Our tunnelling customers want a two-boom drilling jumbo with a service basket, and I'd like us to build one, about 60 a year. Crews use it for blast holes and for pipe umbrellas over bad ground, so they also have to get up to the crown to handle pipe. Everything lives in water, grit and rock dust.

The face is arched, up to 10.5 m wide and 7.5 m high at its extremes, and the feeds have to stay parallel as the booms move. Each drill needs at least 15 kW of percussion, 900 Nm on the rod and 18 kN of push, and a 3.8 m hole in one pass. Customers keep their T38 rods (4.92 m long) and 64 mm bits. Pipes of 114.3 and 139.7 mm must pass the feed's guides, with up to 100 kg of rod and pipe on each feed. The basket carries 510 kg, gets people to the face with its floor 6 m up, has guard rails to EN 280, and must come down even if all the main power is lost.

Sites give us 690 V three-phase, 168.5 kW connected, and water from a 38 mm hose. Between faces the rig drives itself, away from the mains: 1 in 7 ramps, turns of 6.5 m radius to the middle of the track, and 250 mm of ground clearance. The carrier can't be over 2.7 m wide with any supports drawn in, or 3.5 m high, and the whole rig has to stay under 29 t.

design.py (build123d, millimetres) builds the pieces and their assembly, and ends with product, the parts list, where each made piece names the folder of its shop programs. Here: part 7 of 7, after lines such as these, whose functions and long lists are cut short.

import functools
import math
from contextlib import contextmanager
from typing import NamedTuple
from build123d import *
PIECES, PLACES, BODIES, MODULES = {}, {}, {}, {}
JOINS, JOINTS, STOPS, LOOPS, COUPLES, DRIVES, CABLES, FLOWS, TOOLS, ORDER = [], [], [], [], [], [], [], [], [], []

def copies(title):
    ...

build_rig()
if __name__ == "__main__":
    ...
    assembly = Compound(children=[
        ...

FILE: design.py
        *copies("Hinge bush"),  # Hinge bush
        *copies("Grease nipple"),  # Grease nipple
        *copies("Grommet 100x12"),  # Grommet 100x12
        *copies("Steering barrel"),  # Steering barrel
        *copies("Steering rod"),  # Steering rod
        *copies("Eye pin"),  # Eye pin
        *copies("Bolt M10x25"),  # Bolt M10x25
        *copies("Hinge pin"),  # Hinge pin
        *copies("Lock bar"),  # Lock bar
        *copies("Lock pin"),  # Lock pin
        *copies("Valve bank"),  # Valve bank
        *copies("Emergency pump"),  # Emergency pump
        *copies("Brake block"),  # Brake block
        *copies("Pack bed"),  # Pack bed
        *copies("Oil tank base"),  # Oil tank base
        *copies("Fuel tank end"),  # Fuel tank end
        *copies("Oil tank shell"),  # Oil tank shell
        *copies("Oil tank end"),  # Oil tank end
        *copies("Filler neck"),  # Filler neck
        *copies("Filler cap"),  # Filler cap
        *copies("Gauge boss"),  # Gauge boss
        *copies("Oil gauge"),  # Oil gauge
        *copies("Screw M5x12"),  # Screw M5x12
        *copies("Tank gasket"),  # Tank gasket
        *copies("Tank cover"),  # Tank cover
        *copies("Bolt M6x20"),  # Bolt M6x20
        *copies("Port plug"),  # Port plug
        *copies("Box stand"),  # Box stand
        *copies("Pack motor"),  # Pack motor
        *copies("Pump coupling"),  # Pump coupling
        *copies("Bell housing"),  # Bell housing
        *copies("Pack pump"),  # Pack pump
        *copies("Bolt M16x65"),  # Bolt M16x65
        *copies("Box wrap"),  # Box wrap
        *copies("Box floor"),  # Box floor
        *copies("Box roof"),  # Box roof
        *copies("Bolt M6x12"),  # Bolt M6x12
        *copies("Module case"),  # Module case
        *copies("Module board"),  # Module board
        *copies("Screw M3x8"),  # Screw M3x8
        *copies("Panel socket"),  # Panel socket
        *copies("Module gasket"),  # Module gasket
        *copies("Module lid"),  # Module lid
        *copies("Box door"),  # Box door
        *copies("Fire bottle"),  # Fire bottle
        *copies("Guide roller"),  # Guide roller
        *copies("Sill roller"),  # Sill roller
        *copies("Tail lamp"),  # Tail lamp
        *copies("Lamp guard"),  # Lamp guard
        *copies("Bolt M8x25"),  # Bolt M8x25
        *copies("Skirt cover"),  # Skirt cover
        *copies("Bolt M8x16"),  # Bolt M8x16
        *copies("Cable apron"),  # Cable apron
        *copies("Rear hatch"),  # Rear hatch
        *copies("Hatch latch"),  # Hatch latch
        *copies("Nut M16"),  # Nut M16
        *copies("Stop button"),  # Stop button
        *copies("Reversing alarm"),  # Reversing alarm
        *copies("Inlet box"),  # Inlet box
        *copies("Bolt M10x20"),  # Bolt M10x20
        *copies("Cabin mount"),  # Cabin mount
        *copies("Reel drum"),  # Reel drum
        *copies("Reel divider"),  # Reel divider
        *copies("Reel flange"),  # Reel flange
        *copies("Reel stub"),  # Reel stub
        *copies("Reel rim"),  # Reel rim
        *copies("Cable coil"),  # Cable coil
        *copies("Pillow block"),  # Pillow block
        *copies("Bearing insert"),  # Bearing insert
        *copies("Reel key"),  # Reel key
        *copies("Reel motor"),  # Reel motor
        *copies("Reel rotor"),  # Reel rotor
        *copies("Set screw"),  # Set screw
        *copies("Slip ring"),  # Slip ring
        *copies("Slip rotor"),  # Slip rotor
        *copies("Rebound pad"),  # Rebound pad
        *copies("Bolt M16x100"),  # Bolt M16x100
        *copies("Fuel tank base"),  # Fuel tank base
        *copies("Fuel tank shell"),  # Fuel tank shell
        *copies("Fuel pickup"),  # Fuel pickup
        *copies("Switch cabinet"),  # Switch cabinet
        *copies("Water booster"),  # Water booster
        *copies("Battery"),  # Battery
        *copies("Bank cover"),  # Bank cover
        *copies("Cooler set"),  # Cooler set
        *copies("Compressor"),  # Compressor
        *copies("Outrigger beam"),  # Outrigger beam
        *copies("Outrigger plate"),  # Outrigger plate
        *copies("Outrigger barrel"),  # Outrigger barrel
        *copies("Outrigger rod"),  # Outrigger rod
        *copies("Mudguard"),  # Mudguard
        *copies("Front floor"),  # Front floor
        *copies("Rear floor"),  # Rear floor
        *copies("Seat platform"),  # Seat platform
        *copies("Rear pillar"),  # Rear pillar
        *copies("Front pillar"),  # Front pillar
        *copies("Cabin back"),  # Cabin back
        *copies("Cabin belt"),  # Cabin belt
        *copies("Cabin corner"),  # Cabin corner
        *copies("Cabin front"),  # Cabin front
        *copies("Screen frame"),  # Screen frame
        *copies("Front roof"),  # Front roof
        *copies("Cap post"),  # Cap post
        *copies("Handrail"),  # Handrail
        *copies("Air conditioner"),  # Air conditioner
        *copies("Console"),  # Console
        *copies("Application module"),  # Application module
        *copies("Extinguisher"),  # Extinguisher
        *copies("Pedals"),  # Pedals
        *copies("Seat"),  # Seat
        *copies("Rear glass"),  # Rear glass
        *copies("Windscreen"),  # Windscreen
        *copies("Corner glass"),  # Corner glass
        *copies("Roof cap"),  # Roof cap
        *copies("Lamp panel"),  # Lamp panel
        *copies("Work lamp"),  # Work lamp
        *copies("Door striker"),  # Door striker
        *copies("Cabin door"),  # Cabin door
        *copies("Door glass"),  # Door glass
        *copies("Latch case"),  # Latch case
        *copies("Latch bolt"),  # Latch bolt
        *copies("Door handle"),  # Door handle
        *copies("Door leaf"),  # Door leaf
        *copies("Hinge leaf"),  # Hinge leaf
        *copies("Wheel rim"),  # Wheel rim
        *copies("Tyre"),  # Tyre
        *copies("Support plate"),  # Support plate
        *copies("Swing lug"),  # Swing lug
        *copies("Swing gusset"),  # Swing gusset
        *copies("Ram lug"),  # Ram lug
        *copies("Support rib"),  # Support rib
        *copies("Main cross"),  # Main cross
        *copies("Main bush"),  # Main bush
        *copies("Swing pin"),  # Swing pin
        *copies("Angle sensor"),  # Angle sensor
        *copies("Sensor lever"),  # Sensor lever
        *copies("Service tube"),  # Service tube
        *copies("Outer collar"),  # Outer collar
        *copies("Outer end plate"),  # Outer end plate
        *copies("Fork cheek"),  # Fork cheek
        *copies("Root saddle web"),  # Root saddle web
        *copies("Root saddle cheek"),  # Root saddle cheek
        *copies("Stage tip lug"),  # Stage tip lug
        *copies("Hose hanger"),  # Hose hanger
        *copies("Second tube"),  # Second tube
        *copies("Tail dowel"),  # Tail dowel
        *copies("Pad shim"),  # Pad shim
        *copies("Wear pad"),  # Wear pad
        *copies("Third tube"),  # Third tube
        *copies("Tip plate"),  # Tip plate
        *copies("Tip cheek"),  # Tip cheek
        *copies("Tip bush"),  # Tip bush
        *copies("Third barrel"),  # Third barrel
        *copies("Third rod"),  # Third rod
        *copies("Third tube pin"),  # Third tube pin
        *copies("Plain pin"),  # Plain pin
        *copies("Pad keeper"),  # Pad keeper
        *copies("Flush nipple"),  # Flush nipple
        *copies("Scraper"),  # Scraper
        *copies("Stage barrel"),  # Stage barrel
        *copies("Stage rod"),  # Stage rod
        *copies("Main pin"),  # Main pin
        *copies("Root cross"),  # Root cross
        *copies("Root bush"),  # Root bush
        *copies("Root barrel"),  # Root barrel
        *copies("Root rod"),  # Root rod
        *copies("Root ball"),  # Root ball
        *copies("Root fork pin"),  # Root fork pin
        *copies("Root foot pin"),  # Root foot pin
        *copies("Root saddle pin"),  # Root saddle pin
        *copies("Basket floor"),  # Basket floor
        *copies("Basket back"),  # Basket back
        *copies("Basket spine"),  # Basket spine
        *copies("Harness eye"),  # Harness eye
        *copies("Basket kick plate"),  # Basket kick plate
        *copies("Basket hoop"),  # Basket hoop
        *copies("Basket post"),  # Basket post
        *copies("Gate sleeve"),  # Gate sleeve
        *copies("Gate bar"),  # Gate bar
        *copies("Basket side bar"),  # Basket side bar
        *copies("Basket end bar"),  # Basket end bar
        *copies("Basket stay"),  # Basket stay
        *copies("Basket control"),  # Basket control
        *copies("Inclinometer"),  # Inclinometer
        *copies("Level barrel"),  # Level barrel
        *copies("Level rod"),  # Level rod
        *copies("Outer tube"),  # Outer tube
        *copies("Inner tube"),  # Inner tube
        *copies("Inner end plate"),  # Inner end plate
        *copies("Wrist saddle web"),  # Wrist saddle web
        *copies("Wrist saddle cheek"),  # Wrist saddle cheek
        *copies("Telescope barrel"),  # Telescope barrel
        *copies("Telescope rod"),  # Telescope rod
        *copies("Inner tube pin"),  # Inner tube pin
        *copies("Outer tube pin"),  # Outer tube pin
        *copies("Boom valve"),  # Boom valve
        *copies("Head plate"),  # Head plate
        *copies("Wrist lug"),  # Wrist lug
        *copies("Wrist rib"),  # Wrist rib
        *copies("Small cross"),  # Small cross
        *copies("Small bush"),  # Small bush
        *copies("Wrist barrel"),  # Wrist barrel
        *copies("Wrist rod"),  # Wrist rod
        *copies("Wrist ball"),  # Wrist ball
        *copies("Roll actuator"),  # Roll actuator
        *copies("Roll shaft"),  # Roll shaft
        *copies("Casing flange"),  # Casing flange
        *copies("Casing side"),  # Casing side
        *copies("Trunnion sleeve"),  # Trunnion sleeve
        *copies("Casing web"),  # Casing web
        *copies("Casing front"),  # Casing front
        *copies("Casing rib"),  # Casing rib
        *copies("Trunnion bush"),  # Trunnion bush
        *copies("Trunnion plate"),  # Trunnion plate
        *copies("Trunnion"),  # Trunnion
        *copies("Feed holder"),  # Feed holder
        *copies("Trunnion strap"),  # Trunnion strap
        *copies("Dump lever"),  # Dump lever
        *copies("Carriage plate"),  # Carriage plate
        *copies("Trunnion cap"),  # Trunnion cap
        *copies("Dump barrel"),  # Dump barrel
        *copies("Dump rod"),  # Dump rod
        *copies("Feed beam"),  # Feed beam
        *copies("Nut plate"),  # Nut plate
        *copies("Extension bracket"),  # Extension bracket
        *copies("Anchor dowel"),  # Anchor dowel
        *copies("Guide strip"),  # Guide strip
        *copies("Feed rod"),  # Feed rod
        *copies("Feed barrel"),  # Feed barrel
        *copies("Sheave"),  # Sheave
        *copies("Sheave cap"),  # Sheave cap
        *copies("Cradle stop"),  # Cradle stop
        *copies("Rear plate"),  # Rear plate
        *copies("Tension stud"),  # Tension stud
        *copies("Nut M12"),  # Nut M12
        *copies("Depth encoder"),  # Depth encoder
        *copies("Drum axle"),  # Drum axle
        *copies("Middle guide"),  # Middle guide
        *copies("Bolt M16x40"),  # Bolt M16x40
        *copies("Guide bush"),  # Guide bush
        *copies("Hose drum"),  # Hose drum
        *copies("Slide holder"),  # Slide holder
        *copies("Slide pad"),  # Slide pad
        *copies("Pad dowel"),  # Pad dowel
        *copies("Cradle"),  # Cradle
        *copies("Rope anchor"),  # Rope anchor
        *copies("Rope terminal"),  # Rope terminal
        *copies("Back head"),  # Back head
        *copies("Drill cylinder"),  # Drill cylinder
        *copies("Impact piston"),  # Impact piston
        *copies("Valve spool"),  # Valve spool
        *copies("Valve plug"),  # Valve plug
        *copies("O-ring 15.5x3"),  # O-ring 15.5x3
        *copies("Front guide"),  # Front guide
        *copies("Front rod seal"),  # Front rod seal
        *copies("Front seal housing"),  # Front seal housing
        *copies("O-ring 65x3"),  # O-ring 65x3
        *copies("Rear guide"),  # Rear guide
        *copies("Rear rod seal"),  # Rear rod seal
        *copies("Rear seal housing"),  # Rear seal housing
        *copies("Hollow dowel"),  # Hollow dowel
        *copies("Drill intermediate"),  # Drill intermediate
        *copies("Damper piston"),  # Damper piston
        *copies("O-ring 83x3"),  # O-ring 83x3
        *copies("O-ring 95x3"),  # O-ring 95x3
        *copies("Bearing carrier"),  # Bearing carrier
        *copies("Chuck bearing cup"),  # Chuck bearing cup
        *copies("Chuck bearing cone"),  # Chuck bearing cone
        *copies("Gear housing"),  # Gear housing
        *copies("Rear needle bearing"),  # Rear needle bearing
        *copies("Chuck gear"),  # Chuck gear
        *copies("Pinion"),  # Pinion
        *copies("Rotation shaft"),  # Rotation shaft
        *copies("Bearing shim"),  # Bearing shim
        *copies("Gear cover"),  # Gear cover
        *copies("Front needle bearing"),  # Front needle bearing
        *copies("Thrust sleeve"),  # Thrust sleeve
        *copies("Driver"),  # Driver
        *copies("Shank"),  # Shank
        *copies("Front head"),  # Front head
        *copies("Shank guide"),  # Shank guide
        *copies("Cup seal"),  # Cup seal
        *copies("Flushing head"),  # Flushing head
        *copies("O-ring 77x3"),  # O-ring 77x3
        *copies("O-ring 75x3"),  # O-ring 75x3
        *copies("Stop ring"),  # Stop ring
        *copies("Side bolt"),  # Side bolt
        *copies("Rotation motor"),  # Rotation motor
        *copies("Rotation rotor"),  # Rotation rotor
        *copies("Signal plug"),  # Signal plug
        *copies("Banjo"),  # Banjo
        *copies("Accumulator"),  # Accumulator
        *copies("Nose plate"),  # Nose plate
        *copies("Stinger"),  # Stinger
        *copies("Stinger plate"),  # Stinger plate
        *copies("Nose pad"),  # Nose pad
        *copies("Coupling"),  # Coupling
        *copies("Drill rod"),  # Drill rod
        *copies("Drill bit"),  # Drill bit
        *copies("Hose bulkhead"),  # Hose bulkhead
        *copies("Extension barrel"),  # Extension barrel
        *copies("Extension rod"),  # Extension rod
        *copies("Left hood"),  # Left hood
        *copies("Left hood strip"),  # Left hood strip
        *copies("Hood grille"),  # Hood grille
        *copies("Nut M6"),  # Nut M6
        *copies("Hood flap"),  # Hood flap
        *copies("Flap leaf"),  # Flap leaf
        *copies("Hood leaf"),  # Hood leaf
        *copies("Left cover"),  # Left cover
        *copies("Right hood"),  # Right hood
        *copies("Right hood strip"),  # Right hood strip
        *copies("Right cover"),  # Right cover
        *copies("Engine lid"),  # Engine lid
        *copies("Air cleaner"),  # Air cleaner
    ])

    product = {
        "name": "Two-boom tunnel drilling jumbo with service basket",
        "yearly": 60,
        "pieces": PIECES,
        "bodies": BODIES,
        "joins": JOINS,
        "joints": JOINTS,
        "stops": STOPS,
        "loops": LOOPS,
        "couples": COUPLES,
        "drives": DRIVES,
        "tools": TOOLS,
        # Supply rails
        # 690 V, 180 A: trailing cable, reel, slip ring, switch cabinet; from its contactors one cable each to the two pack motors (80 A), the booster (12 A) and the compressor (9 A).
        # Earth: the trailing cable's earth cores and the fourth ring to the cabinet, a core to each motor, and straps to the rear frame, over the hinge and to the cabin.
        # 24 V, 120 A: two batteries with the alternator or the cabinet's charger, through the battery switch; one fuse each for lamps, console, air conditioner, application modules and, beside the CAN pair, the six input/output modules (9 A each). The starter and the emergency pump (130 A) each have a cable of their own from the switch.
        # Oil, 210 bar: tank, tandem pumps, one hose pair over the hinge to each valve bank, wrapped bundles along each boom to its cylinders, roll actuator, feed and drill; back through coolers and filters to the tank.
        # Oil without the mains: tank, the gearbox's pump, the carrier bank's carry-over port, the cross-over block, the three banks. With the diesel dead too, the emergency lowering switch in the basket or on the console
        # starts the 24 V pump through its relay; it feeds the same block, and so opens the counterbalance valves.
        # Water, 15 bar: inlet box, booster, oil coolers, the booms' bundles, flushing heads. Air, 7 bar: compressor, lubricator, the same bundles, the drills' intermediates.
        # Brakes: the gearbox's pump, the brake block with its accumulators, the pedal, one hose pair to each axle; the parking-brake valve is wired to the console.
        # A module has 16 outputs of 1 A, 13 analogue inputs and an encoder input. The carrier module and the three bank modules each switch the 16 coils of one bank, a boom module the 12 of its boom valve.
        # Boom modules read lift, both wrist angles, roll, three cylinder lengths, the inclinometer's two axes and the depth encoder; the left and right bank modules read swing and pressures.
        # The basket's module reads swing, lift, three lengths and the inclinometer, keeps the floor level and limits the reach; the carrier module reads the jacks' switches and the outriggers' length sensors.
        # Side moment limit: from the booms' angles and lengths, with full payloads, the controller sums their moment about the rig's long axis, and stops any move that takes it past 210 kNm. The rig tips at 315 to 380 kNm,
        # by how far the booms reach, a margin of 1.5 or more, and the near jack then carries 185 kN at most. One drill boom and the basket have their whole ranges within it (195 kNm).
        # Until both outriggers are out and all four jacks are down, the limit is 60 kNm and the telescopes stay in.
        # The stop buttons at the rear, on the console and in the basket lie in series with the contactors' coils, the parking-brake valve and the diesel's fuel valve; holding valves and spring brakes then hold every axis.
        "cables": CABLES,
        "order": ORDER,
        "carries": [{"on": ["Basket floor-1"], "newtons": 5000}],
        "spec": {"grams": 26_000_000, "volts": 690, "watts": 168_500, "flows": FLOWS},
        "show": [
            {"move": {"left swing": 16, "left feed swing": -16, "left lift": 14, "left feed tilt": -14, "right swing": 8, "right feed swing": -8, "right lift": -14, "right feed tilt": 14,
                      "basket lift": 14, "basket levelling": -14, "basket swing": 12}, "seconds": 2},
            {"move": {"left telescope": 900, "right telescope": 900, "left roll-over": -50, "right roll-over": 32, "left feed extension": 600, "right feed extension": 600,
                      "basket first stage": 500, "basket second stage": 500}, "seconds": 1.5},
            {"move": {"left drill feed": 4200, "right drill feed": 4200, "left rotation": 1440, "right rotation": 1440}, "seconds": 2.5, "steady": True},
            {"move": {"left drill feed": 0, "right drill feed": 0, "left feed dump": 25}, "seconds": 1.5},
        ],
    }
